We're starting with small bottlers who still stack 2-litre bottles by hand, and three of them will take a pilot machine this autumn. I need a compact gantry palletizer that takes full, capped bottles off the filling line and sets them on a pallet, eleven at a time (23 kg). Each pallet gets four layers of eight rows, at 45 bottles a minute. After the pilots we expect to sell about 50 a year, and details will change after the first three. Parts and shop work should stay under €20,000 a machine.

The bottles are 106 mm across and 286 mm high, with a 39 mm cap. Under the cap there's a 31 mm neck, 10 mm tall. They arrive standing, in single file, on the customer's conveyor at 1,410 mm. The pallet is 1,200 x 1,000 x 72 mm, sits on the floor, and goes in and out at the front by truck. We get 2.5 x 2.8 m of floor and 3.3 m under the pipes. Keep the machine under 300 kg without its cabinet, because some of these halls are upstairs. There's single-phase 230 V on a 16 A socket, and air at 6 bar.

Bottles drip and the floor gets hosed. Losing power or air must never drop a row. The customer puts up the fence, but I want emergency stops on the machine, front and back. These people have one fitter each, so any drive motor has to come out on site without taking the frame apart.

The designer's answer:

## What a row asks for

Eleven bottles at 45 a minute leave 14.7 s a row. The lowest layer stands at 72 mm and the highest at 930 mm. The row weighs 226 N. With a lift frame and gripper of about 39 kg, the lift carries 62 kg, or 607 N. Acceleration of 1.5 m/s² and 800 mm/s are enough, as the check shows.

## Getting 1,410 mm under a 3.3 m ceiling

| Choice | Taken | Rejected, and why |
|---|---|---|
| Pick height | Shelf at 1,090 mm, fed by a slide from the 1,410 mm lane | Picking at 1,410: beams 320 higher and uprights 320 longer, so 2.94 + 0.64 = 3.58 m |
| Infeed in plan | Lane behind the machine, slide doubling back diagonally | Shelf, slide and lane in line: 1.3 + 0.9 + 1.4 = 3.6 m wide |
| Lift | Frame on two uprights that climb between low beams | One central mast: the 1.1 m jaws become 0.55 m cantilevers |
| Two sides in step | A servo on each side, paired electronically | Cross shaft: at mid-beam it bars the frame's path |
| Grip | Two long jaws under the caps | Side fingers: only 1 mm between bottles. Suction: loss of air drops the row |

The side frames are T-shaped, with one column under the middle of each beam. Only the heels of the feet are tied, so the front stays open for the truck.

## One column a side

The column is 203 x 51 x 3 mm tube. With the frame at a beam's end, each side carries about 350 N at 0.55 m, or 193 N m. Over 1.6 m of column, ML/EI is 0.0002 rad, or 0.12 mm under the frame. The tube weighs 12 kg/m; 20 mm plate of that width weighs 32 kg/m, or 65 kg more a machine, which would use up the slack under the mass limit.

The beam is a folded 4.8 mm channel with a welded pad for a size 20 rail. The pad is ground after welding, because weld heat bends the channel.

## Force on each axis

| Axis | Needs | Has |
|---|---|---|
| Travel | 71 kg x 1.5 m/s² = 107 N, plus friction | 2 x 0.48 N m x 8 x 0.95 / 20.7 mm = 350 N |
| Lift | 607 + 93 = 700 N | 2 x 1.27 N m x 10 x 0.95 / 25.5 mm = 946 N, rated 940 N |
| Pusher | two bottles, 41 N x 0.15 = 6 N | 200 N |
| Gate | arm, 0.26 kg at 0.13 m = 0.3 N m | 1.8 N m |
| Lane belt | 270 N x (0.15 on the belt + 0.20 under it) x 13.1 mm = 1.2 N m | 1.5 N m |

At 3,000 rpm both main axes reach 800 mm/s. Each side of an axis runs on an endless toothed belt, which two eccentric idlers wrap round the drive pulley and tension. The lift gearboxes have taper roller bearings for 3,000 N, the travel gearboxes reinforced ones for 700 N.

Buffers stop what the controller misses. At full speed the lift brings 20 J, plus 5 J of weight over the 9 mm stroke, and 13 J if the drives still push at their 1,480 N peak; a pair of buffers takes 42 J. The rotors' energy has to be added before release, and larger buffers fitted if the sum passes 42 J.

## Holding eleven necks

The jaw strips close to 32.4 mm, so they reach 3.3 mm under each side of a 39 mm cap. They open to 57.4 mm. At 6.35 mm thick they fit the 10 mm neck. Springs close the jaws and air opens them; the caps rest on the strips, so friction carries nothing.

The lift raises the row 157 mm over rails 151 mm high. Between hangers 846 mm apart, a strip that they hold stiffly sags wL⁴/384EI = 1 mm under the row and its own weight. With the bending of the bar above, some 4 mm of clearance remains while the bottles hang plumb. One that swings 5 degrees dips almost 4 mm at its edge, so travel has to start gently until the row is past the rail.

## From single file to a row

A pusher sends five pairs and one single bottle onto the slide. At 20 degrees (tangent 0.36) the bottles slide on acetal with friction of 0.10 to 0.16. The shelf belt runs them against an end stop, and a gate bars the slide while the row is lifted out. Pusher and gate are interlocked.

## Materials and processes at fifty a year

Details will change after the pilots, and fifty a year won't repay moulds or stamping dies. The one die is for the uprights' extruded section. Saw, laser, press brake and mill make nearly everything.

| Pieces | Material | Process | What it asks of the shape |
|---|---|---|---|
| Feet, columns, tie | S235 tube | saw, drill, weld | the head with the motor's hand hole is a short separate length that fits the mill |
| Beams, brackets | S235 sheet and plate | laser, fold | open channels, screwed covers |
| Bridges | S355 plate | laser, drill | flat, the same piece for both sides |
| Uprights | 6063-T6 | extrusion | one section holds belt, rail seat and cover lip |
| Middle bar | 5052 sheet | laser, fold | open back for motors and wiring |
| Carriage plates, clamps | 6061-T6 | mill | two to four set-ups |
| Axles; rollers | C45; 6061-T6 | turn | round, with simple second operations |
| Infeed's frame, jaws | stainless 304 | saw, laser, bend, weld | flat strips and rectangular tube |
| Slide liner, end stops; belt strips | acetal; polyethylene | liner laser-cut and hot-formed; the rest sawn | screwed on, renewable |

Bought: servos, gearboxes, rails, belts, pulleys, bearings, cylinders, grippers, energy chains, sensors and sockets.

## Cables and air

Each servo has one hybrid cable from a socket on the floor tie. The travel cables run inside tie, feet and columns. So does the front stop button's cable, which then runs forward inside the left beam. The lift cables, a signal cable and an air tube climb the right column and pass through two energy chains of 55 mm radius. The servo cables bend there at 7.6 diameters. Each infeed leg has its own socket.

## Putting it together, and getting back in

1. Weld and coat the side frames, join them by the tie, level and anchor them.
2. Bolt on the beams, lower in the travel drives, fit rails and carriages, and close the belt clamps.
3. Build the uprights at the bench and join them by the middle and top bars.
4. Hang the gripper, set the frame between the beams and screw down the bridges. Their oversize holes take up the rails' gauge.
5. Bolt shelf, slide and lane together, pull in the cables, and test brakes and stops.

A travel motor comes out through a 100 x 190 mm hand hole in the column's head. A lift motor sits in the middle bar, whose front is closed. Its gearbox is bolted on with the screw of the shaft collar toward the open back, and the motor comes out there with only the cover off and the frame packed up on its lower stops until the screw meets its access hole. With the screw toward the front, the bar would have to come off first. A belt's gearmotor comes off with its side plate and roller, on four screws, once the belt is slack. A lift belt takes longer, because its clamp and end pulleys come out with it.

## Check against the brief

| Target | Verdict |
|---|---|
| Eleven bottles, 23 kg | Met: 700 N needed, 940 N rated |
| Eight rows, four layers | Met for reach: 1,091 mm of working travel, and 1,018 mm down from the shelf. Whether bottles stand on the caps below has to be tested; if not, they need layer sheets, and the model has no feeder |
| 45 a minute | To be tested. Infeed: 9.8 s of pushing, 1 s of sliding, 1.9 s for gate, jaws and lift-out = 12.7 s. The gantry's longest cycle is 9.6 s. Over 32 rows, 2 s to spare leave about a minute to change the pallet; the buyer must say if that's enough |
| Conveyor at 1,410 mm | Met: the lane's belt runs at 1,410 mm |
| Pallet from the front | Met: guides 1,210 mm apart |
| 2.5 x 2.8 m floor | Met: 2.21 x 2.50 m, with gate, stop button and pusher cylinder, but without the cabinet and fence, whose places have to be agreed |
| 3.3 m height | Met: 2.94 m with the frame at its upper stop |
| Under 300 kg | To be weighed: I estimate 225 to 250 kg |
| 230 V, 16 A; 6 bar | Met: about 1,300 W of 230 x 16 = 3,680 W; on air, the pusher has 200 N against 6 N |
| No dropped row | Met for the jaws. Each lift brake alone holds 784 N against 607 N; whether the loaded frame hangs safely from one side has to be tested |
| Drips and hosing | To be tested: the infeed's frame is stainless, its gearmotors have stainless housings sealed to IP65, and rails and blocks are rust-resistant. They cost more, but open lift rails of bearing steel would need oil, and plain zinc-plated gearmotors aren't sealed against spray. Servos, sockets and junction board still need a sealing class that bears hosing |
| Emergency stops | Met: at the back on the lane leg, at the front under the left beam's front end, 1.62 m up. On the left column's outer side the front button would be 0.7 m behind the beams' front ends. The fence's door must be wired to the same safety relay |
| Motors out on site | Met: travel through the columns' hand holes, lift through the middle bar's back, belts on four screws |
| €20,000 | Not costed: parts and shop work have to be priced before release. Served by processes without moulds or stamping dies, standard drives, and one pair of jaws for eleven bottles |
| Pilots this autumn | Not shown: the uprights' extrusion die takes longest, and its delivery date has to be asked for; the other tools are jigs, formers and cutters |

Weak spots, all still open:

- Both lift motors have brakes of 2 N m, so that either alone holds 2 N m x 10 / 25.5 mm = 784 N. With brakes that hold about 500 N each, a loaded frame would sink if one failed. Whether the loaded frame hangs safely from one side has to be tested.
- Bottles reach the shelf at about 2 m/s. Whether all stay upright is for the first machine to show; if not, the slide's foot needs a braking curtain.
- Each conveyor stands on one leg; I estimate that the lane's head droops 3 mm. This has to be worked out with a full queue; if bottles catch at the slide, the head needs a second leg.
- The jaw gap suits this cap. A smaller one needs wider strips, so the three bottlers must confirm theirs.

design.py (build123d, millimetres) builds the pieces and their assembly, and ends with product, the parts list, where each made piece names the folder of its shop programs. Its other words: bodies: what moves as one, the first standing still; joins: how the copies of a body hold; joints: a tree, each at 0 in the pose drawn; stops: copies that meet at the end of a range; couples: gears, screws, belts and cables; cables: drawn only; order: each copy with the way it comes from, and how far; show: about six seconds of the product at work; stands: false if it is held, hung or bolted down; mounted: what a wall, door or bench holds; beside: lies by the product; carries: the load of its use; yearly: how many are made in a year; spec: the ratings, loads, sizes and flows of such a product; drives: what moves each axis; tools: tool points with their payload. Part 1 of 4:

FILE: design.py
"""Cartesian bottle palletizing gantry: travel (Y), lift (Z), a neck gripper for eleven bottles, and its infeed."""

import math
from functools import cache
from typing import NamedTuple

from build123d import *


# ---------------------------------------------------------------- stock
t16, t14, t12, t11, t10 = 1.52, 1.9, 2.66, 3.04, 3.42  # sheet, by gauge
p3, p4, p5, p6, p8, p12, p14 = 4.76, 6.35, 7.94, 9.53, 12.7, 19.05, 22.225  # plate and bar, by sixteenths of an inch
inch, flat_w = 25.4, 31.75
tube_wall, tube_r, lead_in = 3, 4.5, 0.3  # columns and legs
thick_wall, thick_r = 4, 6  # feet, tie and beds
edge_break = 0.3  # on the open cut edges of long pieces, which hands and bottles meet
PITCH = {3: 0.5, 4: 0.7, 5: 0.8, 6: 1, 8: 1.25, 10: 1.5, 12: 1.75}  # ISO 261 coarse
CLEAR = {3: 3.4, 4: 4.5, 5: 5.5, 6: 6.6, 8: 9, 10: 11, 12: 13.5}  # ISO 273 medium

# ---------------------------------------------------------------- goods
pallet_w, pallet_d, pallet_h = 1200, 1000, 72
bottle_d, bottle_h, cap_d, cap_h, neck_d, neck_h = 106, 286, 39, 33, 31, 10
row_count, bottle_pitch, row_x = 11, 107, 12
first_row_y, row_pitch, rows_set = -535, 117, 2
pick_y, shelf_z = 556, 1090

# ---------------------------------------------------------------- side frames
side_x = 671
column_w, column_d = 50.8, 203.2
foot_w, foot_h, foot_front, foot_rear = 120.65, 50.8, -591, 501
foot_x = side_x - column_w / 2 + foot_w / 2
anchor_ys, anchor_x, plug_d = (-540, -200, 200, 330), 20, 38  # M12 floor anchors; washer and socket pass the plugged holes
jack_xs, jack_ys, jack_l = (-45, 45), (-480, 475), 16  # M10 levelling screws; the feet are shimmed before the anchors are drawn tight
pallet_play, pallet_guide_l, pallet_lead, pallet_guide_ys, pallet_guide_z = 5, 150, 100, (-250, 280), 17  # flared side guides
head_l, hand_hole, hand_hole_r, hand_hole_z, hand_rim = 260, (100, 190), 9, 135, 16  # the travel motor is changed through the column's head
column_lug_x, column_lug_notch, beam_screw_spots = 56, (73, -3), ((86.5, -12), (-86.5, -12))  # the beam is bolted on
way_d, way_y, riser_d, riser_y = 28, 430, 36, -80  # cable ways from the tie through the foot into the column
tie_w, tie_l = 114.3, 2 * side_x - column_w
tie_y = foot_rear - tie_w / 2
pallet_y = foot_rear - tie_w - pallet_d / 2 - 0.2  # pushed home against the tie
tongue_l, tongue_t, tongue_h, tongue_pitch = 115, 19.05, 38.1, 45
servo_socket_xs, signal_socket_xs, socket_way_d = (120, 0, 180, 240), (60, 300), 24  # a socket for each servo, one for the base's signals, one for the frame's
pallet_eye, pallet_bush_x, earth_x, earth_bush_x, tie_bush_d = (-300, -22), -240, -60, -130, 12
stop_z, stop_box, stop_pitch, stop_way_d = 1200, 65, 48, 16  # emergency stop station

# ---------------------------------------------------------------- beams: X along, Y outward, Z from the underside
beam_l, beam_w, beam_h, beam_z = 1320, 82, 114, 1660
beam_out = beam_w / 2 + 8
spine_l, spine_top, spine_lip, spine_edge = beam_l - 2 * p4, 108, -2, beam_out - 3.5  # slot in the top for the carriage
floor_z = t16 + p3
column_l = beam_z + t16 - foot_h - head_l
hatch_l, hatch_edge = 190, -26  # the drive and the beam's screws go in through it
motor_window, beam_way, beam_way_d = (76, 43), (86.5, 10), 22
stop_at, stop_drop, stop_lane, stop_plate = (-588, -5, -38), (-545, 12), 39, (56, 36)  # the front emergency stop hangs under the left beam; its cable comes down through the floor, where the right beam's hole only drains
cover_top_edge, cover_foot_edge, cover_gap, chain_gap = 26, 25, 224, (-642, -20)
cover_screw_xs, cover_screw_y, cover_top_screw_y = (-620, -400, -150, 150, 400, 620), 36, 36
pad_l, pad_t, axle_pad = 1296, 7.5, (36, 32)
travel_rail_z = 79
limit_y, sensor_l, sensor_screw_y, sensor_foot = -27, 16, 4, 3.5
check_run = 100  # the speed-check switches trip so far before the buffers

# ---------------------------------------------------------------- energy chains and buffers
chain_w, chain_h, chain_r, chain_wall, link_l, link_pitch = 23, 18, 55, 3, 26, 12
chain_y, chain_start, chain_end, chain_turn = 34.5, 18, 558, 576  # travel: its lane in the right beam; Y of its two ends and of its bend's centre
hang_x, hang_y, hang_start, hang_end, hang_turn = 542, 635, 1736, 2027, 1505  # lift: X and Y of the frame's leg; Z of its two ends and of its bend's centre
buffer_d, buffer_h, stud_l = 22, 19, 10

# ---------------------------------------------------------------- size 20 profile rail and short block
travel_rail_l, lift_rail_l, rail_w, rail_h, rail_pitch, rail_holes, rail_seat = 1300, 1330, 20, 15.5, 60, 22, 8.5
block_l, block_w, block_h, block_gap, block_pitch = 50, 42, 28, 6, 32
rail_stations = [(k - (rail_holes - 1) / 2) * rail_pitch for k in range(rail_holes)]

# ---------------------------------------------------------------- belt loops: X along, Z from the face that bears the axles
belt_pitch, belt_w, belt_z = 5, 20, 18
end_teeth, end_flange_d, pulley_w = 25, 44, 25
idler_w, throw = 21, 2  # the two eccentrics take up 9 mm of belt
axle_h, axle_foot_d, axle_foot_h, axle_flats, flats_h = 32.5, 28, 3, 14, 2
bearing_id, bearing_od, bearing_w = 12, 28, 12  # 3001-2RS
idler_id, clip_t, clip_groove = 17, 1, 1.1  # NATR17, DIN 471
seat_fit, roller_fit = 0.01, 0.006  # k5 journals
clamp_l, clamp_w, clamp_back, clamp_teeth, groove_h = 40, 33, 4.5, 8, 1.3
clamp_pitch, belt_way = (30, 26), 20.6


class Belt(NamedTuple):
    """An endless belt over two end pulleys; two idlers on its back wrap it round the drive pulley."""
    back: float
    tooth_tip: float
    flank: float
    drive_teeth: int
    drive_d: float
    drive_y: float
    idler_d: float
    idler_x: float
    idler_y: float
    end_d: float
    end_x: float
    strand_y: float

    @property
    def end_y(self):
        return self.strand_y + self.end_d / 2


travel_belt = Belt(1, 1.8, 20, 26, 40.55, 0, 40, 44, 0, 38.95, 627.5, -29.5)  # T5 to ISO 17396, which wants 30 mm on its back; 10 teeth in mesh
lift_belt = Belt(1.5, 2.5, 25, 32, 49.7, 5, 60, 59, 9.3, 38.55, 643, -31)  # AT5 to ISO 17396, which wants 60 mm on its back; 12 teeth in mesh


class Servo(NamedTuple):
    """A servo motor on its planetary gearbox."""
    frame: float
    pilot: float
    circle: float
    screw: int
    shaft: float
    shaft_l: float
    key: float
    end_screw: int
    gear_l: float
    motor_pilot: float
    motor_circle: float
    motor_screw: int
    motor_shaft: float
    motor_shaft_l: float
    motor_l: float
    wall: float
    ratio: int


travel_servo = Servo(40, 26, 34, 4, 12, 35, 4, 4, 68, 30, 46, 4, 8, 25, 95, p5, 8)  # 150 W
lift_servo = Servo(60, 40, 52, 5, 16, 35, 5, 5, 72, 50, 70, 5, 14, 30, 150, 8, 10)  # 400 W with brake
motor_flange, plug_l, plug_y = 6, 14, 11
drive_plate_l, drive_plate_w, drive_plate_pitch = 146, 43, (132, 28)

# ---------------------------------------------------------------- carriages
carriage_l, carriage_t, carriage_low, carriage_high, carriage_blocks = 148, p12, -28, 30, (-55, 55)
carriage_y = (pick_y - first_row_y) / 2
carriage_face = -beam_w / 2 + p3 + pad_t + block_h
bridge_screw_xs, arm_screw_xs, arm_h, arm_grip = (-40, 0, 40), (-14, 0, 14), 11, 8.2
overtravel = spine_l / 2 - carriage_l / 2 - buffer_h - carriage_y
travel_range = (-2 * carriage_y - overtravel, overtravel)
limit_xs = (carriage_y + overtravel - check_run + clamp_l / 2, carriage_y + 5 + clamp_l / 2)  # speed check in the right beam, final limit in the left
bridge_z, bridge_t = beam_z + travel_rail_z + carriage_high, p12
saddle_z, saddle_w, saddle_low, lift_blocks, saddle_grip = 1674, 44.45, -50, (-34, 34), 7.2
saddle_t, saddle_top_pitch, saddle_clamp_pitch, saddle_r = 38.1, (24, 22), 16, 4
finger_w, finger_t, finger_foot, throat_r = 17, 6, 11.5, 3.048
bracket_l, bracket_base, bracket_shelf, bracket_screw, bracket_pitch = 24, 18, 26.5, 12, 14
carriage_bracket_z = 5

# ---------------------------------------------------------------- lift frame
upright_w, upright_d, upright_x, frame_z = 48, 95, 580, 2105
upright_l = 1332
web, front_wall, rear_wall, rear_edge, lip_w, lip_t = lift_servo.wall, 4, 10, 27, 10, 7  # extruded section
duct_z, duct_w, duct_d = -0.5, 9, 4  # groove for tubes and leads
lift_rail_z, outer_z = 16, upright_w - web
lift_rail_x, lift_face = upright_x + web + lift_rail_z, upright_d / 2 + block_h
lip_y = upright_d / 2 - front_wall - lip_w / 2
lip_screw_xs = (-630, -380, -130, 130, 380, 630)
cap_screws = ((26, -web / 2), (-34, -web / 2), (-upright_d / 2 + rear_wall / 2, lift_rail_z))
top_cap_t, bottom_cap_t, low_buffer_y = t12, p5, 14
lift_room = upright_l / 2 + saddle_low - buffer_h
lift_range = (saddle_z - frame_z - lift_room, saddle_z - frame_z + lift_room)
lift_stop_x, lift_stop_screws, buffer_lug_pitch = (upright_l - inch) / 2, (-16, 26), 20
buffer_lug_z = lift_stop_x - lift_room - buffer_h - inch
lift_limit_x, lift_limit_y, lift_limit_z = lift_room - check_run + clamp_l / 2, lift_belt.strand_y + t10 / 2, 0.5
lift_final, upright_way, upright_way_d = (612, 6.5), (560, -14), 10  # final limit switches and the ways of their leads
top_bar_t, top_screws = 12.7, (12, 32)
middle_h, middle_d, middle_r = 89, 67, 4
middle_l, middle_y = 2 * upright_x - 0.4, pick_y - lift_belt.drive_y
lug_l, lug_w, lug_end_pitch, lug_top_pitch, lug_rear_screw = flat_w, 56, 38, 18, 24
lug_z, lug_rear = middle_h / 2 - t11 - p6 / 2, middle_d / 2 - t16
slot_x, slot_l, slot_w, middle_bracket_x = 255, 150, 24, 470  # cable slots in the back
board_x, board_l, board_w, board_pitch, standoff_h = 90, 112, 52, (102, 42), 10
board_plugs = {"trunk": (33, -11), "valve": (-22, -11), "right jaw": (35, 13), "bottom limit": (21, 13), "top limit": (7, 13),
               "bottom final": (-7, 13), "top final": (-21, 13), "left jaw": (-35, 13)}
valve_x, valve_size, valve_pitch, valve_ports = -90, (70, 22, 15), 22, (-12, 0, 12)

# ---------------------------------------------------------------- gripper
gripper_l, gripper_h, gripper_t, gripper_z = 140, 57, 25, 1480
gripper_pitch, gripper_seat = (46, 40), 7.5
finger_l, finger_plate, tang_l, tang_play, jaw_stroke = 30, 7, 25, 0.4, 12.5  # a jaw's tube rests on the tangs
jaw_y, jaw_wall, jaw_r, jaw_screw = 40, 1.5, 2.5, 13
jaw_l, jaw_z = 2 * (upright_x - gripper_t - finger_plate) - 1, gripper_z - tang_play / 2
hanger_x = 423
strip_l, strip_t, strip_x, strip_gap, strip_lead = 1146, p4, 17, 32.4, (25, 8)
strip_top = shelf_z + bottle_h - cap_h
hanger_l = jaw_z - inch / 2 - strip_top

# ---------------------------------------------------------------- conveyors: X from the head roller to the tail, Z from the belt's top
bed_w, bed_h, bed_end = 120.65, 31.75, 20
band_w, band_t, roller_d, roller_l = 100, 1.2, 25, 110
crown, crown_l = 0.15, 25  # tapered ends keep the belt in the middle
slacken, tighten, take_up_w = 4, 18, 4.763  # the tail plates slide so far in their slots
liner_t, wear_w, wear_screws = 3, 120, (15, 70)  # renewable plastic under the belts and on the slide
roller_z, bed_z = -band_t - roller_d / 2, -band_t - liner_t - bed_h / 2
roller_id, roller_od, roller_bw, roller_flange = 8, 16, 5, (18, 1.1)  # F688-2RS
journal_y, end_float = bed_w / 2 - roller_flange[1], 0.4  # between a bearing's flange and its plate, for the tube's width tolerance
ring_play = 0.006  # the turning inner rings are pressed on; the standing outer rings slide into their H7 seats
hub_d, hub_od, hub_depth, grub_y, shaft_flat = 12, 21, 24, 53.5, 0.5  # the hub runs in a 6801-2RS
gearmotor_d, gearmotor_l, gearmotor_pilot, gearmotor_circle = 36, 112, 20, 28
plate_l, plate_screws, rail_splice = 54, (28, 44), (-8, 8)
guide_top = 151
guide_z = guide_top - flat_w / 2
post_l = guide_top + band_t + liner_t + bed_h
shelf_x, shelf_l, shelf_post_x, splice_post = -600, 1290, -20, 150
stop_l, stop_screw_x, stop_screw_zs = 38.1, 2, (-8, 8)
stop_face = row_x - row_count * bottle_pitch / 2 - shelf_x
lane_x, lane_y, lane_z, lane_l = 1330, 1440, 1410, 1427
lane_rail_start, lane_front_end, lane_rear_end = -186, 1066, 1376
lane_front_posts, lane_rear_posts = (5, 458, 1047), (5, 190, 635, 1080)
lane_lap_screws = (12, 32)  # the rails are bolted to those of the conveyor before
row_eye_x, lane_eye_xs = 510, (1175, 1285)  # they see the eleventh bottle, and the two before the pusher
shelf_leg_w, lane_leg_w, leg_d, shelf_leg_x, lane_leg_x = 114.3, 139.7, 50.8, 426, 37
sole, sole_clip, leg_head = (160, 108), 24, (152, 104)
sole_y, sole_anchor_xs, sole_jack_xs = 41, (36, -63), (8, -35)
leg_socket_z, leg_way, leg_way_d, socket_pitch = 70, 45, 22, 27  # for a shell size 18 flange

# ---------------------------------------------------------------- slide from the lane to the shelf
near_y, far_y = pick_y - bed_w / 2, pick_y + bed_w / 2
near_corner, far_corner, near_angle, far_angle = (690, near_y), (580, far_y), 45, 56.5  # the throat is wide enough for a leaning bottle
near_l, far_l, gate_leg, side_r = 972, 905, 66, 6
upper_t, upper_r, far_upper_start, far_knee = p6, 16, 30, 57
slope, slide_foot = 20, 866  # foot, lip and crest are measured along the fall line
slide_r, lip_slope, slide_lip, lip_gap, lip_overhang = 300, 10, 848, 0.6, 16  # rounded crest and foot; the liner ends over the shelf's belt
slide_low, slide_high = shelf_z + 0.3, lane_z - band_t
slide_crest = slide_foot + (slide_high - slide_low) / math.tan(math.radians(slope))
slide_rear = lane_y - bed_w / 2 - p5
stringer_rise, stringer_h, rail_rise, upper_start, upper_z = 2, 34, 155, 615, 1362
kerb_z, kerb_ends, near_step, far_step = (2, 32), (150, 300), 58, 15  # at the foot the stringers rise over the belt and guide the bottles' bases
liner_gap, liner_inset, liner_screw_xs = 0.8, 14, (1205, 1275)
near_upper = ((12, upper_z), (91, 1413, 200), (713, 1655, 900), (918, 1697))
far_upper_rise = 272
near_post_s, near_top_s, strut_s, far_post_s, far_top_s = 367, 950, 902, 490, 889
near_post_l, far_post_l, strut_l, eye_z = 332, 306, 165, 262
cleat_l, cleat_x, cleat_screws, cleat_z = 104, 1220, (-40, 0, 40), 1390
sliding_bottle = (925, 830)

# ---------------------------------------------------------------- pusher and gate
tine_gap, tine_play, tine_loop = 0.5, 2, 12  # drawn back, each tine stands just off the console, in a loop of the rear rail
pusher_y, pusher_z = lane_y + bed_w / 2 - tine_gap, 1593
pusher_l, pusher_x, pusher_mitre = 196, 1202, 30  # its mitred end stays 9 clear of the third bottle in the queue
tine_l, tine_screws = 121, (-6, 6)  # a tine behind each bottle pushes below its centre of mass
cylinder_x, cylinder_w, cylinder_h, cylinder_l, pusher_stroke = 1240, 56, 28, 300, 250
rod_d, rod_pitch, yoke_t, yoke_screws = 8, 22, 10, (-20, 0, 20)
cylinder_screws = [(x, y) for x in (-23.5, 23.5) for y in (15, 95)]
cylinder_y = pusher_y + inch + yoke_t
console_l, console_t, console_r = 140, p5, 15
terminal_z, terminal_size, terminal_pitch = 1470, (54, 110, 32), 100
reed_size, pusher_reed_ys, gate_reed_zs = (24, 10, 5), (32, 268), (50, 140)  # end switches on both cylinders
gate_w, gate_d, gate_h, gate_z, gate_y = 63.5, 44.45, 226, 1387, 1175
gate_x = near_corner[0] + near_l * math.cos(math.radians(near_angle))
gate_pivot, gate_shaft, gate_screws, gate_screw_zs = 203, 10, (20, 37), (9, 161)
arm_l, arm_t, arm_heel, arm_gap = 300, p8, 18, 2  # shut, the arm lies 11 beyond the end of the pusher's stroke

# ---------------------------------------------------------------- cables and air tubes
hybrid_d, signal_d, lead_d, tube_d, supply_d, bend, plugged = 7.5, 5, 3, 4, 6, 3.2, 2

# ================================================================ features
RIGHT, LEFT, BACK, FRONT, UP, DOWN = (1, 0, 0), (-1, 0, 0), (0, 1, 0), (0, -1, 0), (0, 0, 1), (0, 0, -1)
BASE = (Align.CENTER, Align.CENTER, Align.MIN)
HANG = (Align.CENTER, Align.CENTER, Align.MAX)
BOTH = (1, -1)


class Drilling(NamedTuple):
    """A hole: its mouth, the way into the piece, and what is done to it."""
    at: tuple
    way: tuple
    d: float
    depth: float
    blind: bool = False
    tap: float = 0
    pitch: float = 0
    thread: float = 0
    sink: float = 0
    seat: tuple = (0, 0)
    reamed: bool = False


def tapped(spots, way, m, length, blind=False, pitch=0):
    pitch = pitch or PITCH[m]
    return [Drilling(at, way, round(m - pitch, 1), length + 3 * pitch * blind, blind, m, pitch, length) for at in spots]


def passing(spots, way, m, depth, sunk=False, seat=0):
    return [Drilling(at, way, CLEAR[m], depth, sink=2.24 * m * sunk, seat=({3: 6.5, 4: 8, 5: 9.5}[m], seat) if seat else (0, 0)) for at in spots]


def plain(spots, way, d, depth, blind=False):
    return [Drilling(at, way, d, depth, blind) for at in spots]


def fitted(at, way, d, depth, blind=False):
    """An H7 bore with a lead-in at each mouth."""
    far = [Drilling(tuple(Vector(at) + Vector(way) * depth), tuple(-v for v in way), d, lead_in, True, sink=d + 2 * lead_in)]
    return [Drilling(at, way, d, depth, blind, sink=d + 2 * lead_in, reamed=True)] + far * (not blind)


def on(origin, z_dir, x_dir=None):
    return Plane(origin, x_dir=x_dir, z_dir=z_dir).location


def cut_holes(holes):
    """Cuts the holes into the part that is being built, like ones together."""
    for kind in dict.fromkeys(h._replace(at=None, way=None) for h in holes):
        with Locations(*[on(h.at, -Vector(h.way)) for h in holes if h._replace(at=None, way=None) == kind]):
            Cylinder(kind.d / 2, kind.depth, align=HANG, mode=Mode.SUBTRACT)
            if kind.tap:
                Cylinder(kind.tap / 2, kind.thread, align=HANG, mode=Mode.SUBTRACT)
            if kind.sink:
                Cone(kind.d / 2, kind.sink / 2, (kind.sink - kind.d) / 2, align=HANG, mode=Mode.SUBTRACT)
            if kind.seat[0]:
                Cylinder(kind.seat[0] / 2, kind.seat[1], align=HANG, mode=Mode.SUBTRACT)


def break_edges(sheet, t, width):
    """Chamfers the cut edges on both sides of the sheet, flat or tube wall that is being built; a width of 0 leaves them as laser or saw do."""
    def square(edge):
        a, b = (face.normal_at(edge @ 0.5) for face in sheet.faces() if edge in face.edges())
        return a.get_angle(b) > 60
    if width:
        chamfer([edge for edge in sheet.edges() if abs(edge.length - t) > 0.01 and square(edge)], width)


def heads(holes):
    """Where the screws of these holes bear."""
    return [on(Vector(h.at) + Vector(h.way) * h.seat[1], -Vector(h.way)) for h in holes]


def grid(pitch, z=0, centre=(0, 0)):
    return [(centre[0] + i * pitch[0] / 2, centre[1] + j * pitch[1] / 2, z) for i in BOTH for j in BOTH]


def bolt_circle(d, z=0, centre=(0, 0)):
    return grid((d / math.sqrt(2),) * 2, z, centre)


def end_spots(b, z=0):
    return [(s * b.end_x, b.end_y, z) for s in BOTH]


def idler_bolts(b):
    return [(s * (b.idler_x + throw), b.idler_y, 0) for s in BOTH]


def block(x, y, z, mode=Mode.ADD):
    """A box between two values on each axis."""
    with Locations((sum(x) / 2, sum(y) / 2, sum(z) / 2)):
        Box(abs(x[1] - x[0]), abs(y[1] - y[0]), abs(z[1] - z[0]), mode=mode)


def disc(d, z, at=(0, 0), mode=Mode.ADD):
    """A cylinder along Z between two heights."""
    with Locations((*at, sum(z) / 2)):
        Cylinder(d / 2, abs(z[1] - z[0]), mode=mode)


def outline(corners, plane=Plane.XY):
    """A face through (x, y) or (x, y, corner radius)."""
    with BuildSketch(plane) as sketch:
        Polygon(*[c[:2] for c in corners], align=None)
        for x, y, radius in (c for c in corners if len(c) == 3):
            fillet(sketch.vertices().sort_by_distance((x, y, 0))[0], radius)
    return sketch.sketch


def half_section(points):
    """The (radius, z) profile of a round piece."""
    return outline(points, Plane.XZ)


def tube_section(w, h, wall=tube_wall, r=tube_r, plane=Plane.XY):
    with BuildSketch(plane) as sketch:
        RectangleRounded(w, h, r)
        RectangleRounded(w - 2 * wall, h - 2 * wall, r - wall, mode=Mode.SUBTRACT)
    return sketch.sketch


class Fold(NamedTuple):
    """Folded sheet seen along its bends: the corners of its middle line in a plane, its thickness and inner radius."""
    plane: Plane
    corners: list
    t: float
    r: float


def folded(fold):
    with BuildSketch(fold.plane) as sketch:
        with BuildLine():
            FilletPolyline(*fold.corners, radius=fold.r + fold.t / 2)
        trace(line_width=fold.t)
    return sketch.sketch


def ahead(point, angle, length, left=0):
    """The point that lies a length on from another at an angle, and a distance to its left."""
    c, s = math.cos(math.radians(angle)), math.sin(math.radians(angle))
    return point[0] + length * c - left * s, point[1] + length * s + left * c


# ================================================================ side frames
foot_tube = (foot_front + t11, foot_rear - t11)
anchor_spots = lambda hand, z: [(hand * anchor_x, y, z) for y in anchor_ys]
jack_spots = lambda z: [(x, y, z) for x in jack_xs for y in jack_ys]


def foot_holes(hand):
    return (plain(anchor_spots(hand, foot_h), DOWN, plug_d, thick_wall) + passing(anchor_spots(hand, 0), UP, 12, thick_wall)
            + passing(jack_spots(foot_h), DOWN, 10, thick_wall) + tapped(jack_spots(0), UP, 10, thick_wall)
            + plain([(hand * (side_x - foot_x), hand * riser_y, foot_h)], DOWN, riser_d, thick_wall)
            + plain([(-hand * foot_w / 2, way_y, foot_h / 2)], (hand, 0, 0), way_d, thick_wall))


def make_foot(hand):
    with BuildPart() as foot:
        extrude(tube_section(foot_w, foot_h, thick_wall, thick_r, Plane((0, foot_tube[0], foot_h / 2), RIGHT, BACK)), foot_tube[1] - foot_tube[0])
        cut_holes(foot_holes(hand))
    return foot.part


def make_foot_right():
    return make_foot(1)


def make_foot_left():
    return make_foot(-1)


def make_foot_cap():
    with BuildPart() as cap:
        with BuildSketch():
            RectangleRounded(foot_w, foot_h, thick_r)
        extrude(amount=t11)
    return cap.part


def make_pallet_guide():
    """X runs from the foot's wall toward the pallet."""
    reach = (tie_l - pallet_w) / 2 - pallet_play
    with BuildPart() as guide:
        extrude(outline([(0, -pallet_guide_l), (5, -pallet_guide_l), (reach, pallet_lead - pallet_guide_l, 20), (reach, 0, 5), (0, 0)]), p6 / 2, both=True)
    return guide.part


tongue_holes = tapped([(s * tongue_pitch / 2, tongue_t / 2, 0) for s in BOTH], FRONT, 12, tongue_t)


def make_tie_tongue():
    with BuildPart() as tongue:
        Box(tongue_l, tongue_t, tongue_h)
        cut_holes(tongue_holes)
    return tongue.part


tongue_x = (tie_l - tongue_l) / 2
tie_bolt_holes = passing([(s * tongue_x + h.at[0], tie_w / 2, 0) for s in BOTH for h in tongue_holes], FRONT, 12, thick_wall)
socket_ways = plain([(x, tie_w / 2, 0) for x in servo_socket_xs + signal_socket_xs], FRONT, socket_way_d, thick_wall)
tie_bush_holes = plain([(pallet_bush_x, way_y - tie_y, foot_h / 2)], DOWN, tie_bush_d, thick_wall) + plain([(earth_bush_x, tie_w / 2, 0)], FRONT, tie_bush_d, thick_wall)
tie_holes = (tie_bolt_holes + socket_ways + tie_bush_holes
             + tapped([(way.at[0] + x, tie_w / 2, z) for way in socket_ways for x, z, _ in grid((socket_pitch,) * 2)], FRONT, 3, thick_wall)
             + tapped([(pallet_eye[0], pallet_eye[1] + sensor_screw_y, foot_h / 2)], DOWN, 4, thick_wall) + tapped([(earth_x, tie_w / 2, 0)], FRONT, 4, thick_wall))


def make_floor_tie(broken=edge_break):
    with BuildPart() as tie:
        extrude(tube_section(tie_w, foot_h, thick_wall, thick_r, Plane.YZ), tie_l / 2, both=True)
        break_edges(tie, thick_wall, broken)
        cut_holes(tie_holes)
    return tie.part


def make_column():
    with BuildPart() as column:
        extrude(tube_section(column_w, column_d), column_l)
    return column.part


hand_cover_pitch = [size + hand_rim for size in hand_hole]
column_head_holes = tapped([(-column_w / 2, y, z) for y, z, _ in grid(hand_cover_pitch, 0, (0, hand_hole_z))], RIGHT, 4, tube_wall)
column_head_vents = passing([(-column_w / 2, 0, hand_hole_z + s * (hand_hole[1] / 2 + 10)) for s in BOTH], RIGHT, 5, column_w)  # they hold it for milling
hand_cover_holes = passing(grid(hand_cover_pitch, t16), DOWN, 4, t16)


def make_column_head():
    """A short length of the column's tube, which fits the mill; it is butt welded on and dressed flush"""
    with BuildPart() as head:
        extrude(tube_section(column_w, column_d), head_l)
        with BuildSketch(Plane.YZ):
            with Locations((0, hand_hole_z)):
                RectangleRounded(*hand_hole, hand_hole_r)
        extrude(amount=-column_w, mode=Mode.SUBTRACT)
        cut_holes(column_head_holes + column_head_vents)
    return head.part


def make_hand_cover():
    with BuildPart() as cover:
        with BuildSketch():
            RectangleRounded(*[size + 2 * hand_rim for size in hand_hole], 6)
        extrude(amount=t16)
        cut_holes(hand_cover_holes)
    return cover.part


column_lug_holes = tapped([(*beam_screw_spots[0], p6 / 2)], DOWN, 8, p6) + tapped(grid(drive_plate_pitch, p6 / 2)[:2], DOWN, 5, p6)


def make_column_lug():
    """Welded flush into each end of the column's mouth; X and Y are the beam's. The cables pass its notch."""
    end, side, (x, y) = column_d / 2 - tube_wall, column_w / 2 - tube_wall - 0.3, column_lug_notch
    with BuildPart() as lug:
        extrude(outline([(column_lug_x, -side, 2), (end, -side, 2), (end, y, 2), (x, y, 5), (x, side, 2), (column_lug_x, side, 2)]), p6 / 2, both=True)
        cut_holes(column_lug_holes)
    return lug.part


# ================================================================ beams
spine_fold = Fold(Plane.YZ, [(spine_edge, t16 + p3 / 2), ((p3 - beam_w) / 2, t16 + p3 / 2), ((p3 - beam_w) / 2, spine_top - p3 / 2), (spine_lip, spine_top - p3 / 2)], p3, p3)
beam_screw_holes = passing([(*at, floor_z) for at in beam_screw_spots], DOWN, 8, p3)
spine_link_holes = passing([(link_l / 2 - chain_start + s * link_pitch / 2, chain_y, t16) for s in BOTH], UP, 3, p3)
spine_holes = (beam_screw_holes + spine_link_holes + passing(grid(drive_plate_pitch, floor_z), DOWN, 5, p3) + tapped([(x, cover_screw_y, floor_z) for x in cover_screw_xs], DOWN, 4, p3)
               + tapped([(s * x, sensor_screw_y, floor_z) for x in limit_xs for s in BOTH], DOWN, 4, p3))


def make_beam_spine(broken=edge_break):
    with BuildPart() as spine:
        extrude(folded(spine_fold), spine_l / 2, both=True)
        with BuildSketch():
            RectangleRounded(*motor_window, 2)
            with Locations(beam_way, stop_drop):
                Circle(beam_way_d / 2)
        extrude(amount=floor_z, mode=Mode.SUBTRACT)
        with BuildSketch(Plane.XY.offset(spine_top)):
            with Locations((0, hatch_edge)):
                RectangleRounded(hatch_l, beam_w, 6, align=(Align.CENTER, Align.MIN))
            with Locations(*end_spots(travel_belt)):  # notches for the driver over the pulley axles
                SlotCenterPoint((0, 10), (0, 0), 11)
        extrude(amount=-p3, mode=Mode.SUBTRACT)
        break_edges(spine, p3, broken)
        cut_holes(spine_holes)
    return spine.part


beam_end_holes = tapped([(cover_top_screw_y, beam_h - t16, 0)], FRONT, 3, 6, blind=True)


def make_beam_end():
    """The bridge passes over its step."""
    inner, outer, step, top = -beam_w / 2, beam_out - t16 - 0.2, cover_top_edge - 3, beam_h - t16
    with BuildPart() as end:
        extrude(outline([(inner, t16, 2 * p3), (outer, t16, 2), (outer, top, 2), (step, top, 2), (step, spine_top, 2), (inner, spine_top, 2)]), p4 / 2, both=True)
        cut_holes(beam_end_holes)
    return end.part


rail_pad_holes = tapped([(x, 0, pad_t) for x in rail_stations], DOWN, 5, pad_t)


def make_rail_pad():
    """Stitch welded in a jig; the beam is then straightened, and this face is ground flat within 0.05. Nothing is welded to the beam after that."""
    with BuildPart() as pad:
        Box(pad_l, flat_w, pad_t, align=BASE)
        cut_holes(rail_pad_holes)
    return pad.part


axle_pad_holes = tapped([(0, 0, p5)], DOWN, 6, p5)


def make_axle_pad():
    with BuildPart() as pad:
        with BuildSketch():
            RectangleRounded(*axle_pad, 4)
        extrude(amount=p5)
        cut_holes(axle_pad_holes)
    return pad.part


stop_plate_holes = plain([(0, 0, 0)], DOWN, stop_way_d, t11) + tapped([(s * stop_pitch / 2, s * stop_pitch / 2, 0) for s in BOTH], DOWN, 3, t11)


def make_stop_plate():
    """Welded under the left beam's front end; it is drawn about the emergency stop's middle, with Y up."""
    with BuildPart() as plate:
        block((-stop_plate[0] / 2, stop_plate[0] / 2), (-stop_plate[1], t16 - stop_at[2]), (-t11, 0))
        cut_holes(stop_plate_holes)
    return plate.part


cover_fold = Fold(Plane.YZ, [(cover_foot_edge, t16 / 2), (beam_out - t16 / 2, t16 / 2), (beam_out - t16 / 2, beam_h - t16 / 2), (cover_top_edge, beam_h - t16 / 2)], t16, t16)
cover_low_holes = passing([(x, cover_screw_y, 0) for x in cover_screw_xs], UP, 4, t16)
cover_top_spots = [(s * (beam_l - p4) / 2, cover_top_screw_y, beam_h) for s in BOTH]


def make_beam_cover(broken=edge_break):
    with BuildPart() as cover:
        extrude(folded(cover_fold), beam_l / 2, both=True)
        block((-cover_gap / 2, cover_gap / 2), (0, beam_w), (-1, 3 * t16), Mode.SUBTRACT)  # room for the column
        block(chain_gap, (0, beam_w), (beam_h - 3 * t16, beam_h + 1), Mode.SUBTRACT)  # the chain's bend rolls along here
        break_edges(cover, t16, broken)
        cut_holes(cover_low_holes)
        with BuildSketch(Plane.XY.offset(beam_h)):  # slots open to the ends
            with Locations((beam_l / 2, cover_top_screw_y), (-beam_l / 2, cover_top_screw_y)):
                SlotCenterToCenter(p4, CLEAR[3])
        extrude(amount=-t16, mode=Mode.SUBTRACT)
    return cover.part


# ================================================================ belt drives
drive_plate_pilot = fitted((0, 0, -p5), UP, travel_servo.pilot, p5)[0]  # for a size 40 gearbox
drive_plate_gear_holes = passing(bolt_circle(travel_servo.circle), DOWN, travel_servo.screw, p5)
drive_plate_floor_holes = passing(grid(drive_plate_pitch), DOWN, 5, p5, sunk=True)
drive_plate_holes = drive_plate_gear_holes + drive_plate_floor_holes + tapped(idler_bolts(travel_belt), DOWN, 6, p5)


def make_drive_plate():
    with BuildPart() as plate:
        with BuildSketch():
            RectangleRounded(drive_plate_l, drive_plate_w, 4)
        extrude(amount=-p5)
        cut_holes([drive_plate_pilot] + drive_plate_holes)
    return plate.part


def axle_profile(journal, shoulder, width, groove):
    """Foot, shoulder, bearing journal, circlip groove and lead-in of an axle, as (radius, z)."""
    r, low, high = (journal + seat_fit) / 2, belt_z - width / 2, belt_z + width / 2
    return [(axle_foot_d / 2, 0), (axle_foot_d / 2, axle_foot_h), (shoulder / 2, axle_foot_h), (shoulder / 2, low), (r, low), (r, high),
            (groove / 2, high), (groove / 2, high + clip_groove), (r, high + clip_groove), (r, axle_h - 0.5), (r - 0.5, axle_h)]


pulley_axle_profile = axle_profile(bearing_id, 15.5, bearing_w, 11.5)
eccentric_axle_profile = axle_profile(idler_id, 24, idler_w, 16.2)
pulley_axle_holes = passing([(0, 0, axle_h)], DOWN, 6, axle_h)
eccentric_axle_holes = passing([(throw, 0, axle_h)], DOWN, 6, axle_h)


def make_pulley_axle():
    with BuildPart() as axle:
        revolve(half_section([(0, 0), *pulley_axle_profile, (0, axle_h)]), Axis.Z)
        cut_holes(pulley_axle_holes)
    return axle.part


def make_eccentric_axle():
    """Turned by its flats about the screw, it tensions the belt: 250 N for travel, 560 N for lift, so that no strand goes slack at peak force."""
    with BuildPart() as axle:
        revolve(half_section([(0, 0), *eccentric_axle_profile, (0, axle_h)]), Axis.Z)
        for s in BOTH:
            block((-idler_id, idler_id), (s * axle_flats / 2, s * idler_id), (axle_h - flats_h, axle_h), Mode.SUBTRACT)
        cut_holes(eccentric_axle_holes)
    return axle.part


clamp_grooves = [(k - (clamp_teeth - 1) / 2) * belt_pitch for k in range(clamp_teeth)]
clamp_plate_holes = passing(grid(clamp_pitch, -t10), UP, 3, t10)


def make_clamp_plate(b):
    """Its grooves have the section of the belt's teeth, with 0.1 of play."""
    with BuildPart() as plate:
        Box(clamp_l, clamp_w, t10, align=HANG)
        with BuildSketch(Plane.XZ):
            with Locations(*[(x, -groove_h / 2) for x in clamp_grooves]):
                Trapezoid(b.tooth_tip + 2 * groove_h * math.tan(math.radians(b.flank)), groove_h, 90 - b.flank, rotation=180)
        extrude(amount=clamp_w / 2, both=True, mode=Mode.SUBTRACT)
        cut_holes(clamp_plate_holes)
    return plate.part


def make_travel_clamp_plate():
    return make_clamp_plate(travel_belt)


def make_lift_clamp_plate():
    return make_clamp_plate(lift_belt)


# ================================================================ carriages
# Both clamps: X along the belt, Y across it, Z from the face that the toothed plate bears on.
clamp_screw_holes = tapped(grid(clamp_pitch), DOWN, 3, clamp_back)
arm_low = travel_rail_z + carriage_low - floor_z - p5 - belt_z
arm_top = carriage_face - travel_belt.strand_y
travel_clamp_holes = tapped([(x, arm_low + arm_h / 2, arm_top) for x in arm_screw_xs], DOWN, 4, 10, blind=True)


def make_travel_clamp():
    with BuildPart() as clamp:
        block((-clamp_l / 2, clamp_l / 2), (-clamp_w / 2, arm_low + arm_h), (-clamp_back, 0))
        block((-clamp_l / 2, clamp_l / 2), (arm_low, arm_low + arm_h), (0, arm_top))
        Box(clamp_l, belt_way, travel_belt.back, align=HANG, mode=Mode.SUBTRACT)
        cut_holes(clamp_screw_holes + travel_clamp_holes)
    return clamp.part


finger_end = -lift_face - lift_belt.strand_y
finger_throat = [(-clamp_w, finger_end + finger_foot), (clamp_w / 2 - finger_t, finger_end + finger_foot, throat_r), (clamp_w / 2 - finger_t, -clamp_back, throat_r), (-clamp_w, -clamp_back)]
lift_clamp_holes = tapped([(0, lift_rail_z - belt_z + s * saddle_clamp_pitch / 2, finger_end) for s in BOTH], UP, 5, finger_foot)


def make_lift_clamp():
    """Its finger reaches round the upright's back wall and the rail."""
    with BuildPart() as clamp:
        Box(clamp_l, clamp_w, clamp_back, align=HANG)
        Box(finger_w, clamp_w, -finger_end, align=HANG)
        extrude(outline(finger_throat, Plane.YZ), finger_w / 2, both=True, mode=Mode.SUBTRACT)
        Box(clamp_l, belt_way, lift_belt.back, align=HANG, mode=Mode.SUBTRACT)
        cut_holes(clamp_screw_holes + lift_clamp_holes)
    return clamp.part


carriage_bracket_x = chain_end - link_l / 2 - carriage_y
carriage_block_holes = passing([(x, s * block_pitch / 2, carriage_t) for x in carriage_blocks for s in BOTH], DOWN, 5, carriage_t, seat=carriage_t - saddle_grip)
carriage_arm_holes = passing([(x, carriage_low + arm_h / 2, carriage_t) for x in arm_screw_xs], DOWN, 4, carriage_t, seat=carriage_t - arm_grip)
carriage_face_holes = (carriage_block_holes + carriage_arm_holes
                       + tapped([(carriage_bracket_x + s * link_pitch / 2, carriage_bracket_z, carriage_t) for s in BOTH], DOWN, 4, 9, blind=True))
carriage_buffer_holes = [h for s in BOTH for h in tapped([(s * carriage_l / 2, 0, carriage_t / 2)], (-s, 0, 0), 6, stud_l + 2, blind=True)]
carriage_edge_holes = carriage_buffer_holes + tapped([(x, carriage_high, carriage_t / 2) for x in bridge_screw_xs], FRONT, 8, 18, blind=True)


def make_carriage_plate():
    with BuildPart() as plate:
        extrude(outline([(-carriage_l / 2, carriage_low, 3), (carriage_l / 2, carriage_low, 3), (carriage_l / 2, carriage_high, 3), (-carriage_l / 2, carriage_high, 3)]), carriage_t)
        cut_holes(carriage_face_holes + carriage_edge_holes)
    return plate.part


# The bridge's origin is over the middle of the carriage plate; it reaches over the beam's wall and behind the upright.
# Its holes are 2 over size: they take up the gauge of the two rails before the screws are drawn tight.
bridge_x = side_x + carriage_face + carriage_t / 2
saddle_at = (lift_rail_x - bridge_x, pick_y + lift_face + saddle_t / 2 - carriage_y)
bridge_corners = [(9, -60, 4), (9, 90, 20), (-35, 124, 20), (-98, 124, 4), (-98, 77, 4), (-63, 77, 10), (-48.5, 60, 10), (-48.5, 40, 10), (-9.5, -25, 20), (-9.5, -60, 4)]
bridge_holes = plain([(0, y, bridge_t / 2) for y in bridge_screw_xs], DOWN, 10, bridge_t)
bridge_saddle_holes = plain(grid(saddle_top_pitch, bridge_t / 2, saddle_at), DOWN, 10, bridge_t)


def make_bridge():
    """The left one is the right one turned over."""
    with BuildPart() as bridge:
        extrude(outline(bridge_corners), bridge_t / 2, both=True)
        cut_holes(bridge_holes + bridge_saddle_holes)
    return bridge.part


saddle_high = bridge_z - saddle_z
saddle_block_holes = passing([(s * block_pitch / 2, y, saddle_t) for y in lift_blocks for s in BOTH], DOWN, 5, saddle_t, seat=saddle_t - saddle_grip)
saddle_clamp_holes = passing([(s * saddle_clamp_pitch / 2, 0, saddle_t) for s in BOTH], DOWN, 5, saddle_t, seat=saddle_t - saddle_grip)
saddle_face_holes = (saddle_block_holes + saddle_clamp_holes
                     + tapped([(0, hang_start + link_l / 2 - saddle_z + s * link_pitch / 2, saddle_t) for s in BOTH], DOWN, 4, 9, blind=True))
saddle_buffer_holes = tapped([(0, saddle_low, low_buffer_y)], BACK, 6, stud_l + 2, blind=True)
saddle_edge_holes = (saddle_buffer_holes + tapped([(x, saddle_high, z) for x, z, _ in grid(saddle_top_pitch, 0, (0, saddle_t / 2))], FRONT, 8, 13, blind=True)
                     + [h for s in BOTH for h in tapped([(s * saddle_w / 2, buffer_lug_z, (saddle_t + k * buffer_lug_pitch) / 2) for k in BOTH], (-s, 0, 0), 8, 10, blind=True)])


def make_lift_saddle():
    with BuildPart() as saddle:
        extrude(outline([(-saddle_w / 2, saddle_low, saddle_r), (saddle_w / 2, saddle_low, saddle_r), (saddle_w / 2, saddle_high), (-saddle_w / 2, saddle_high)]), saddle_t)
        cut_holes(saddle_face_holes + saddle_edge_holes)
    return saddle.part


buffer_lug_holes = passing([(p14, s * buffer_lug_pitch / 2, 0) for s in BOTH], LEFT, 8, p14, sunk=True)
buffer_lug_seat = tapped([(p14 - buffer_d / 2 + 2.5, 0, inch / 2)], DOWN, 6, stud_l + 2, blind=True)


def make_buffer_lug():
    """On the saddle's inner side; its buffer catches the descending frame."""
    with BuildPart() as lug:
        block((0, p14), (-saddle_t / 2 - 3, saddle_t / 2 + 3), (-inch / 2, inch / 2))
        cut_holes(buffer_lug_holes + buffer_lug_seat)
    return lug.part


# Brackets for the chains' ends. Each is drawn about the middle of the face that its link lies on: Y points away from the link.
link_holes = lambda along: passing([Vector(0, t11, 0) + Vector(along) * s * link_pitch / 2 for s in BOTH], FRONT, 3, t11)
chain_top, hang_back = floor_z + 2 * chain_r + chain_h, hang_y + 2 * chain_r + chain_h / 2
on_carriage = (carriage_face + carriage_t - chain_y, travel_rail_z + carriage_bracket_z - chain_top)
on_saddle = (lift_rail_x - hang_x, pick_y + lift_face + saddle_t - hang_back)
on_frame = (frame_z - middle_h / 2 - hang_end - link_l / 2, hang_y - chain_h / 2 - middle_y - 16)
carriage_bracket_fold = Fold(Plane.XY, [(chain_w / 2, t11 / 2), (on_carriage[0] + t11 / 2, t11 / 2), (on_carriage[0] + t11 / 2, on_carriage[1] - 8)], t11, t11)
saddle_bracket_fold = Fold(Plane.XY, [(-chain_w / 2, t11 / 2), (chain_w, t11 / 2), (on_saddle[0] - 18, on_saddle[1] + t11 / 2), (on_saddle[0] + 14, on_saddle[1] + t11 / 2)], t11, t11)
frame_bracket_fold = Fold(Plane.XY, [(-link_l / 2, t11 / 2), (on_frame[0] - t11 / 2, t11 / 2), (on_frame[0] - t11 / 2, on_frame[1] + 14)], t11, t11)
carriage_bracket_holes = passing([(on_carriage[0] + t11, on_carriage[1], s * link_pitch / 2) for s in BOTH], LEFT, 4, t11)
saddle_bracket_holes = passing([(on_saddle[0], on_saddle[1] + t11, s * link_pitch / 2) for s in BOTH], FRONT, 4, t11)
frame_bracket_holes = passing([(on_frame[0] - t11, on_frame[1] + s * link_pitch / 2, 0) for s in BOTH], RIGHT, 4, t11)


def make_chain_bracket(fold, holes):
    with BuildPart() as bracket:
        extrude(folded(fold), bracket_l / 2, both=True)
        cut_holes(holes)
    return bracket.part


def make_carriage_bracket():
    return make_chain_bracket(carriage_bracket_fold, carriage_bracket_holes + link_holes(UP))


def make_saddle_bracket():
    return make_chain_bracket(saddle_bracket_fold, saddle_bracket_holes + link_holes(UP))


def make_frame_bracket():
    return make_chain_bracket(frame_bracket_fold, frame_bracket_holes + link_holes(RIGHT))


bracket_fold = Fold(Plane.XY, [(bracket_base, t16 / 2), (t16 / 2, t16 / 2), (t16 / 2, bracket_shelf)], t16, t16)
bracket_holes = passing([(bracket_screw, t16, s * bracket_pitch / 2) for s in BOTH], FRONT, 3, t16)


def make_cable_bracket():
    with BuildPart() as bracket:
        extrude(folded(bracket_fold), bracket_l / 2, both=True)
        cut_holes(bracket_holes + plain([(0, y, 0) for y in (10, 16, 22)], RIGHT, 4, t16))  # holes for cable ties
    return bracket.part


# ================================================================ lift frame
# An upright lies in its belt loop's frame: X along it, Y to the front, Z outward from the inside of its web.
front, lip_top = upright_d / 2, outer_z - t12
upright_section = [(front, -web), (front, outer_z), (front - front_wall, outer_z), (front - front_wall, lip_top), (front - front_wall - lip_w, lip_top),
                   (front - front_wall - lip_w, lip_top - lip_t), (front - front_wall, lip_top - lip_t), (front - front_wall, 0),
                   (rear_wall - front, 0), (rear_wall - front, rear_edge), (-front, rear_edge), (-front, duct_z + duct_w / 2),
                   (duct_d - front, duct_z + duct_w / 2), (duct_d - front, duct_z - duct_w / 2), (-front, duct_z - duct_w / 2), (-front, -web)]
drive_centre = (0, lift_belt.drive_y)
upright_pilot = Drilling((*drive_centre, -web), UP, lift_servo.pilot + 0.5, web, sink=lift_servo.pilot + 1.5)  # for a size 60 gearbox; drilled with 0.5 of play
upright_gear_holes = passing(bolt_circle(lift_servo.circle, 0, drive_centre), DOWN, lift_servo.screw, web)
upright_lug_holes = passing(grid((2 * lug_z, lug_end_pitch), 0, drive_centre), DOWN, 5, web)
upright_drive_holes = upright_gear_holes + upright_lug_holes + tapped(idler_bolts(lift_belt), DOWN, 6, web)
upright_ways = plain([(s * upright_way[0], upright_way[1], -web) for s in BOTH], UP, upright_way_d, web)
lift_limit_holes = (tapped([(s * lift_limit_x, lift_limit_y, -web) for s in BOTH], UP, 8, web, pitch=1) + upright_ways
                    + tapped([(s * lift_final[0], lift_final[1] + sensor_screw_y, -web) for s in BOTH], UP, 4, web))

def upright_holes(hand):
    return (tapped(end_spots(lift_belt, -web), UP, 6, web) + tapped([(hand * lift_stop_x, -y, -web) for y in lift_stop_screws], UP, 8, web)
            + tapped([(x, -front, lift_rail_z) for x in rail_stations], BACK, 5, rear_wall)
            + tapped([(x, lip_y, lip_top) for x in lip_screw_xs], DOWN, 3, lip_t)
            + tapped(grid(gripper_pitch[::-1], -web, (hand * (gripper_z - frame_z), 0)), UP, 5, web)
            + [h for s in BOTH for h in tapped([(s * upright_l / 2, y, z) for y, z in cap_screws], (-s, 0, 0), 4, 10, blind=True)]
            + lift_limit_holes * (hand > 0))


def make_upright(hand):
    with BuildPart() as upright:
        extrude(outline(upright_section, Plane.YZ), upright_l / 2, both=True)
        cut_holes([upright_pilot] + upright_drive_holes + upright_holes(hand))
    return upright.part


def make_upright_right():
    return make_upright(1)


def make_upright_left():
    return make_upright(-1)


upright_cover_holes = passing([(x, lip_y, t12) for x in lip_screw_xs], DOWN, 3, t12, sunk=True)


def make_upright_cover(broken=edge_break):
    with BuildPart() as cover:
        block((-upright_l / 2 + 0.3, upright_l / 2 - 0.3), (-front, front - front_wall - 0.3), (0, t12))
        break_edges(cover, t12, broken)
        cut_holes(upright_cover_holes)
    return cover.part


# The caps' X and Y are the upright's Y and Z.
cap_holes = lambda t: passing([(y, z, t / 2) for y, z in cap_screws], DOWN, 4, t)
cap_tongue_holes = passing([(front - top_bar_t / 2, -web - z, top_cap_t / 2) for z in top_screws], DOWN, 4, top_cap_t)


def make_top_cap():
    end = -web - top_screws[1] - 8
    with BuildPart() as cap:
        extrude(outline([(front, outer_z, 1), (-front, outer_z, 1), (-front, -web, 1), (front - top_bar_t, -web, 1.5), (front - top_bar_t, end, 2), (front, end, 2)]), top_cap_t / 2, both=True)
        cut_holes(cap_holes(top_cap_t) + cap_tongue_holes)
    return cap.part


def make_bottom_cap():
    """Its ear meets the buffer under the saddle"""
    ear = -lift_face - low_buffer_y - buffer_d / 2
    with BuildPart() as cap:
        extrude(outline([(front, outer_z, 1), (ear, outer_z, 16), (ear, -web, 16), (front, -web, 1)]), bottom_cap_t / 2, both=True)
        cut_holes(cap_holes(bottom_cap_t))
    return cap.part


lift_stop_holes = passing([(p14, y, 0) for y in lift_stop_screws], LEFT, 8, p14, sunk=True)


def make_lift_stop():
    """On the upright's inner face, with its screws in shear; the whole frame can hang on the two"""
    with BuildPart() as stop:
        block((0, p14), (lift_stop_screws[0] - 13, lift_face + (saddle_t + buffer_d) / 2), (-inch / 2, inch / 2))
        cut_holes(lift_stop_holes)
    return stop.part


top_bar_holes = tapped([(s * (upright_x - x), 0, inch / 2) for s in BOTH for x in top_screws], DOWN, 4, 9, blind=True)


def make_top_bar():
    with BuildPart() as bar:
        Box(middle_l, top_bar_t, inch)
        cut_holes(top_bar_holes)
    return bar.part


# Lugs at both ends carry the middle bar; two more stiffen it at midspan. A lug's X runs away from the face with its end screws.
lug_places = ([on((s * upright_x, 0, z * lug_z), (0, 0, -s), (-s, 0, 0)) for s in BOTH for z in BOTH] + [Pos(-lug_l / 2, 0, z * lug_z) for z in BOTH])
lug_top_spots = [(lug_l / 2, s * lug_top_pitch / 2, p6 / 2) for s in BOTH]
lug_holes = (tapped([(0, s * lug_end_pitch / 2, 0) for s in BOTH], RIGHT, 5, 13, blind=True) + tapped(lug_top_spots, DOWN, 5, p6)
             + tapped([(lug_rear_screw, lug_rear, 0)], FRONT, 4, 8, blind=True))


def make_bar_lug():
    with BuildPart() as lug:
        block((0, lug_l), (lug_rear - lug_w, lug_rear), (-p6 / 2, p6 / 2))
        cut_holes(lug_holes)
    return lug.part


middle_fold = Fold(Plane.YZ, [(lug_rear, (t11 - middle_h) / 2), ((t11 - middle_d) / 2, (t11 - middle_h) / 2), ((t11 - middle_d) / 2, (middle_h - t11) / 2), (lug_rear, (middle_h - t11) / 2)], t11, middle_r)
middle_bar_holes = [h for x in (upright_x - lug_l / 2, lug_l / 2 - upright_x, 0) for z in BOTH
                    for h in passing([(x, y, z * middle_h / 2) for _, y, _ in lug_top_spots], (0, 0, -z), 5, t11)]
middle_bracket_threads = tapped([(hang_x, hang_y - chain_h / 2 - middle_y - h.at[1], -middle_h / 2) for h in frame_bracket_holes], UP, 4, t11)


def make_middle_bar(broken=edge_break):
    with BuildPart() as bar:
        extrude(folded(middle_fold), middle_l / 2, both=True)
        break_edges(bar, t11, broken)
        cut_holes(middle_bar_holes + middle_bracket_threads)
    return bar.part


# The back cover lies with its inner face at Z = 0 and Y up.
middle_cover_holes = passing([(x, z * lug_z, -t16) for x in (upright_x - lug_rear_screw, lug_rear_screw - upright_x, lug_rear_screw - lug_l / 2) for z in BOTH], UP, 4, t16)
standoff_spots = grid(board_pitch, -t16, (board_x, 0))
standoff_holes = plain(standoff_spots, UP, 4.2, t16)
valve_holes = passing([(valve_x + s * valve_pitch / 2, 0, -t16) for s in BOTH], UP, 3, t16)
middle_bracket_z = -4
middle_bracket_holes = plain([(middle_bracket_x + s * bracket_pitch / 2, middle_bracket_z - bracket_screw, 0) for s in BOTH], DOWN, 3, t16)  # for M3 clinch studs


def make_middle_cover(broken=edge_break):
    with BuildPart() as cover:
        with BuildSketch():
            RectangleRounded(middle_l, middle_h, 2)
            with Locations((slot_x, 0), (-slot_x, 0)):
                SlotOverall(slot_l, slot_w, mode=Mode.SUBTRACT)
        extrude(amount=-t16)
        break_edges(cover, t16, broken)
        cut_holes(middle_cover_holes + valve_holes + middle_bracket_holes + standoff_holes)
    return cover.part


board_holes = plain(grid(board_pitch, 1.6), DOWN, 3.2, 1.6)


def make_junction_board():
    with BuildPart() as board:
        Box(board_l, board_w, 1.6, align=BASE)
        cut_holes(board_holes)
    return board.part


# ================================================================ gripper
jaw_bar_holes = passing([(s * (jaw_l / 2 - jaw_screw), 0, inch / 2) for s in BOTH], DOWN, 5, jaw_wall)


def make_jaw_bar():
    with BuildPart() as bar:
        extrude(tube_section(inch, inch, jaw_wall, jaw_r, Plane.YZ), jaw_l / 2, both=True)
        cut_holes(jaw_bar_holes)
    return bar.part


def make_jaw_hanger():
    with BuildPart() as hanger:
        extrude(tube_section(inch, inch, jaw_wall, jaw_r), hanger_l)
    return hanger.part


def make_jaw_strip(broken=edge_break):
    """Its edge at Y = 0 goes under the caps; the bottles come in past the lead at +X."""
    half, width = strip_l / 2, jaw_y + inch / 2 + 2 - strip_gap / 2
    with BuildPart() as strip:
        extrude(outline([(-half, 0, 3), (half - strip_lead[0], 0, 20), (half, strip_lead[1], 3), (half, width, 3), (-half, width, 3)]), strip_t / 2, both=True)
        break_edges(strip, strip_t, broken)
    return strip.part


# ================================================================ conveyors
def wear_holes(length):
    return passing([(length - bed_end - wear_screws[0], s * wear_screws[1] / 2, -band_t) for s in BOTH], DOWN, 3, liner_t, sunk=True)


def bed_holes(length):
    xs = [*plate_screws, *(length - x for x in plate_screws)]
    return ([h for s in BOTH for h in tapped([(x, s * bed_w / 2, bed_z) for x in xs], (0, -s, 0), 4, thick_wall)]
            + tapped([(*h.at[:2], -band_t - liner_t) for h in wear_holes(length)], DOWN, 3, thick_wall))


def make_wear_strip(length):
    """Screwed down only where the belt runs on, so that it can grow."""
    with BuildPart() as strip:
        block((bed_end, length - bed_end), (-wear_w / 2, wear_w / 2), (-band_t - liner_t, -band_t))
        cut_holes(wear_holes(length))
    return strip.part


def make_shelf_wear_strip():
    return make_wear_strip(shelf_l)
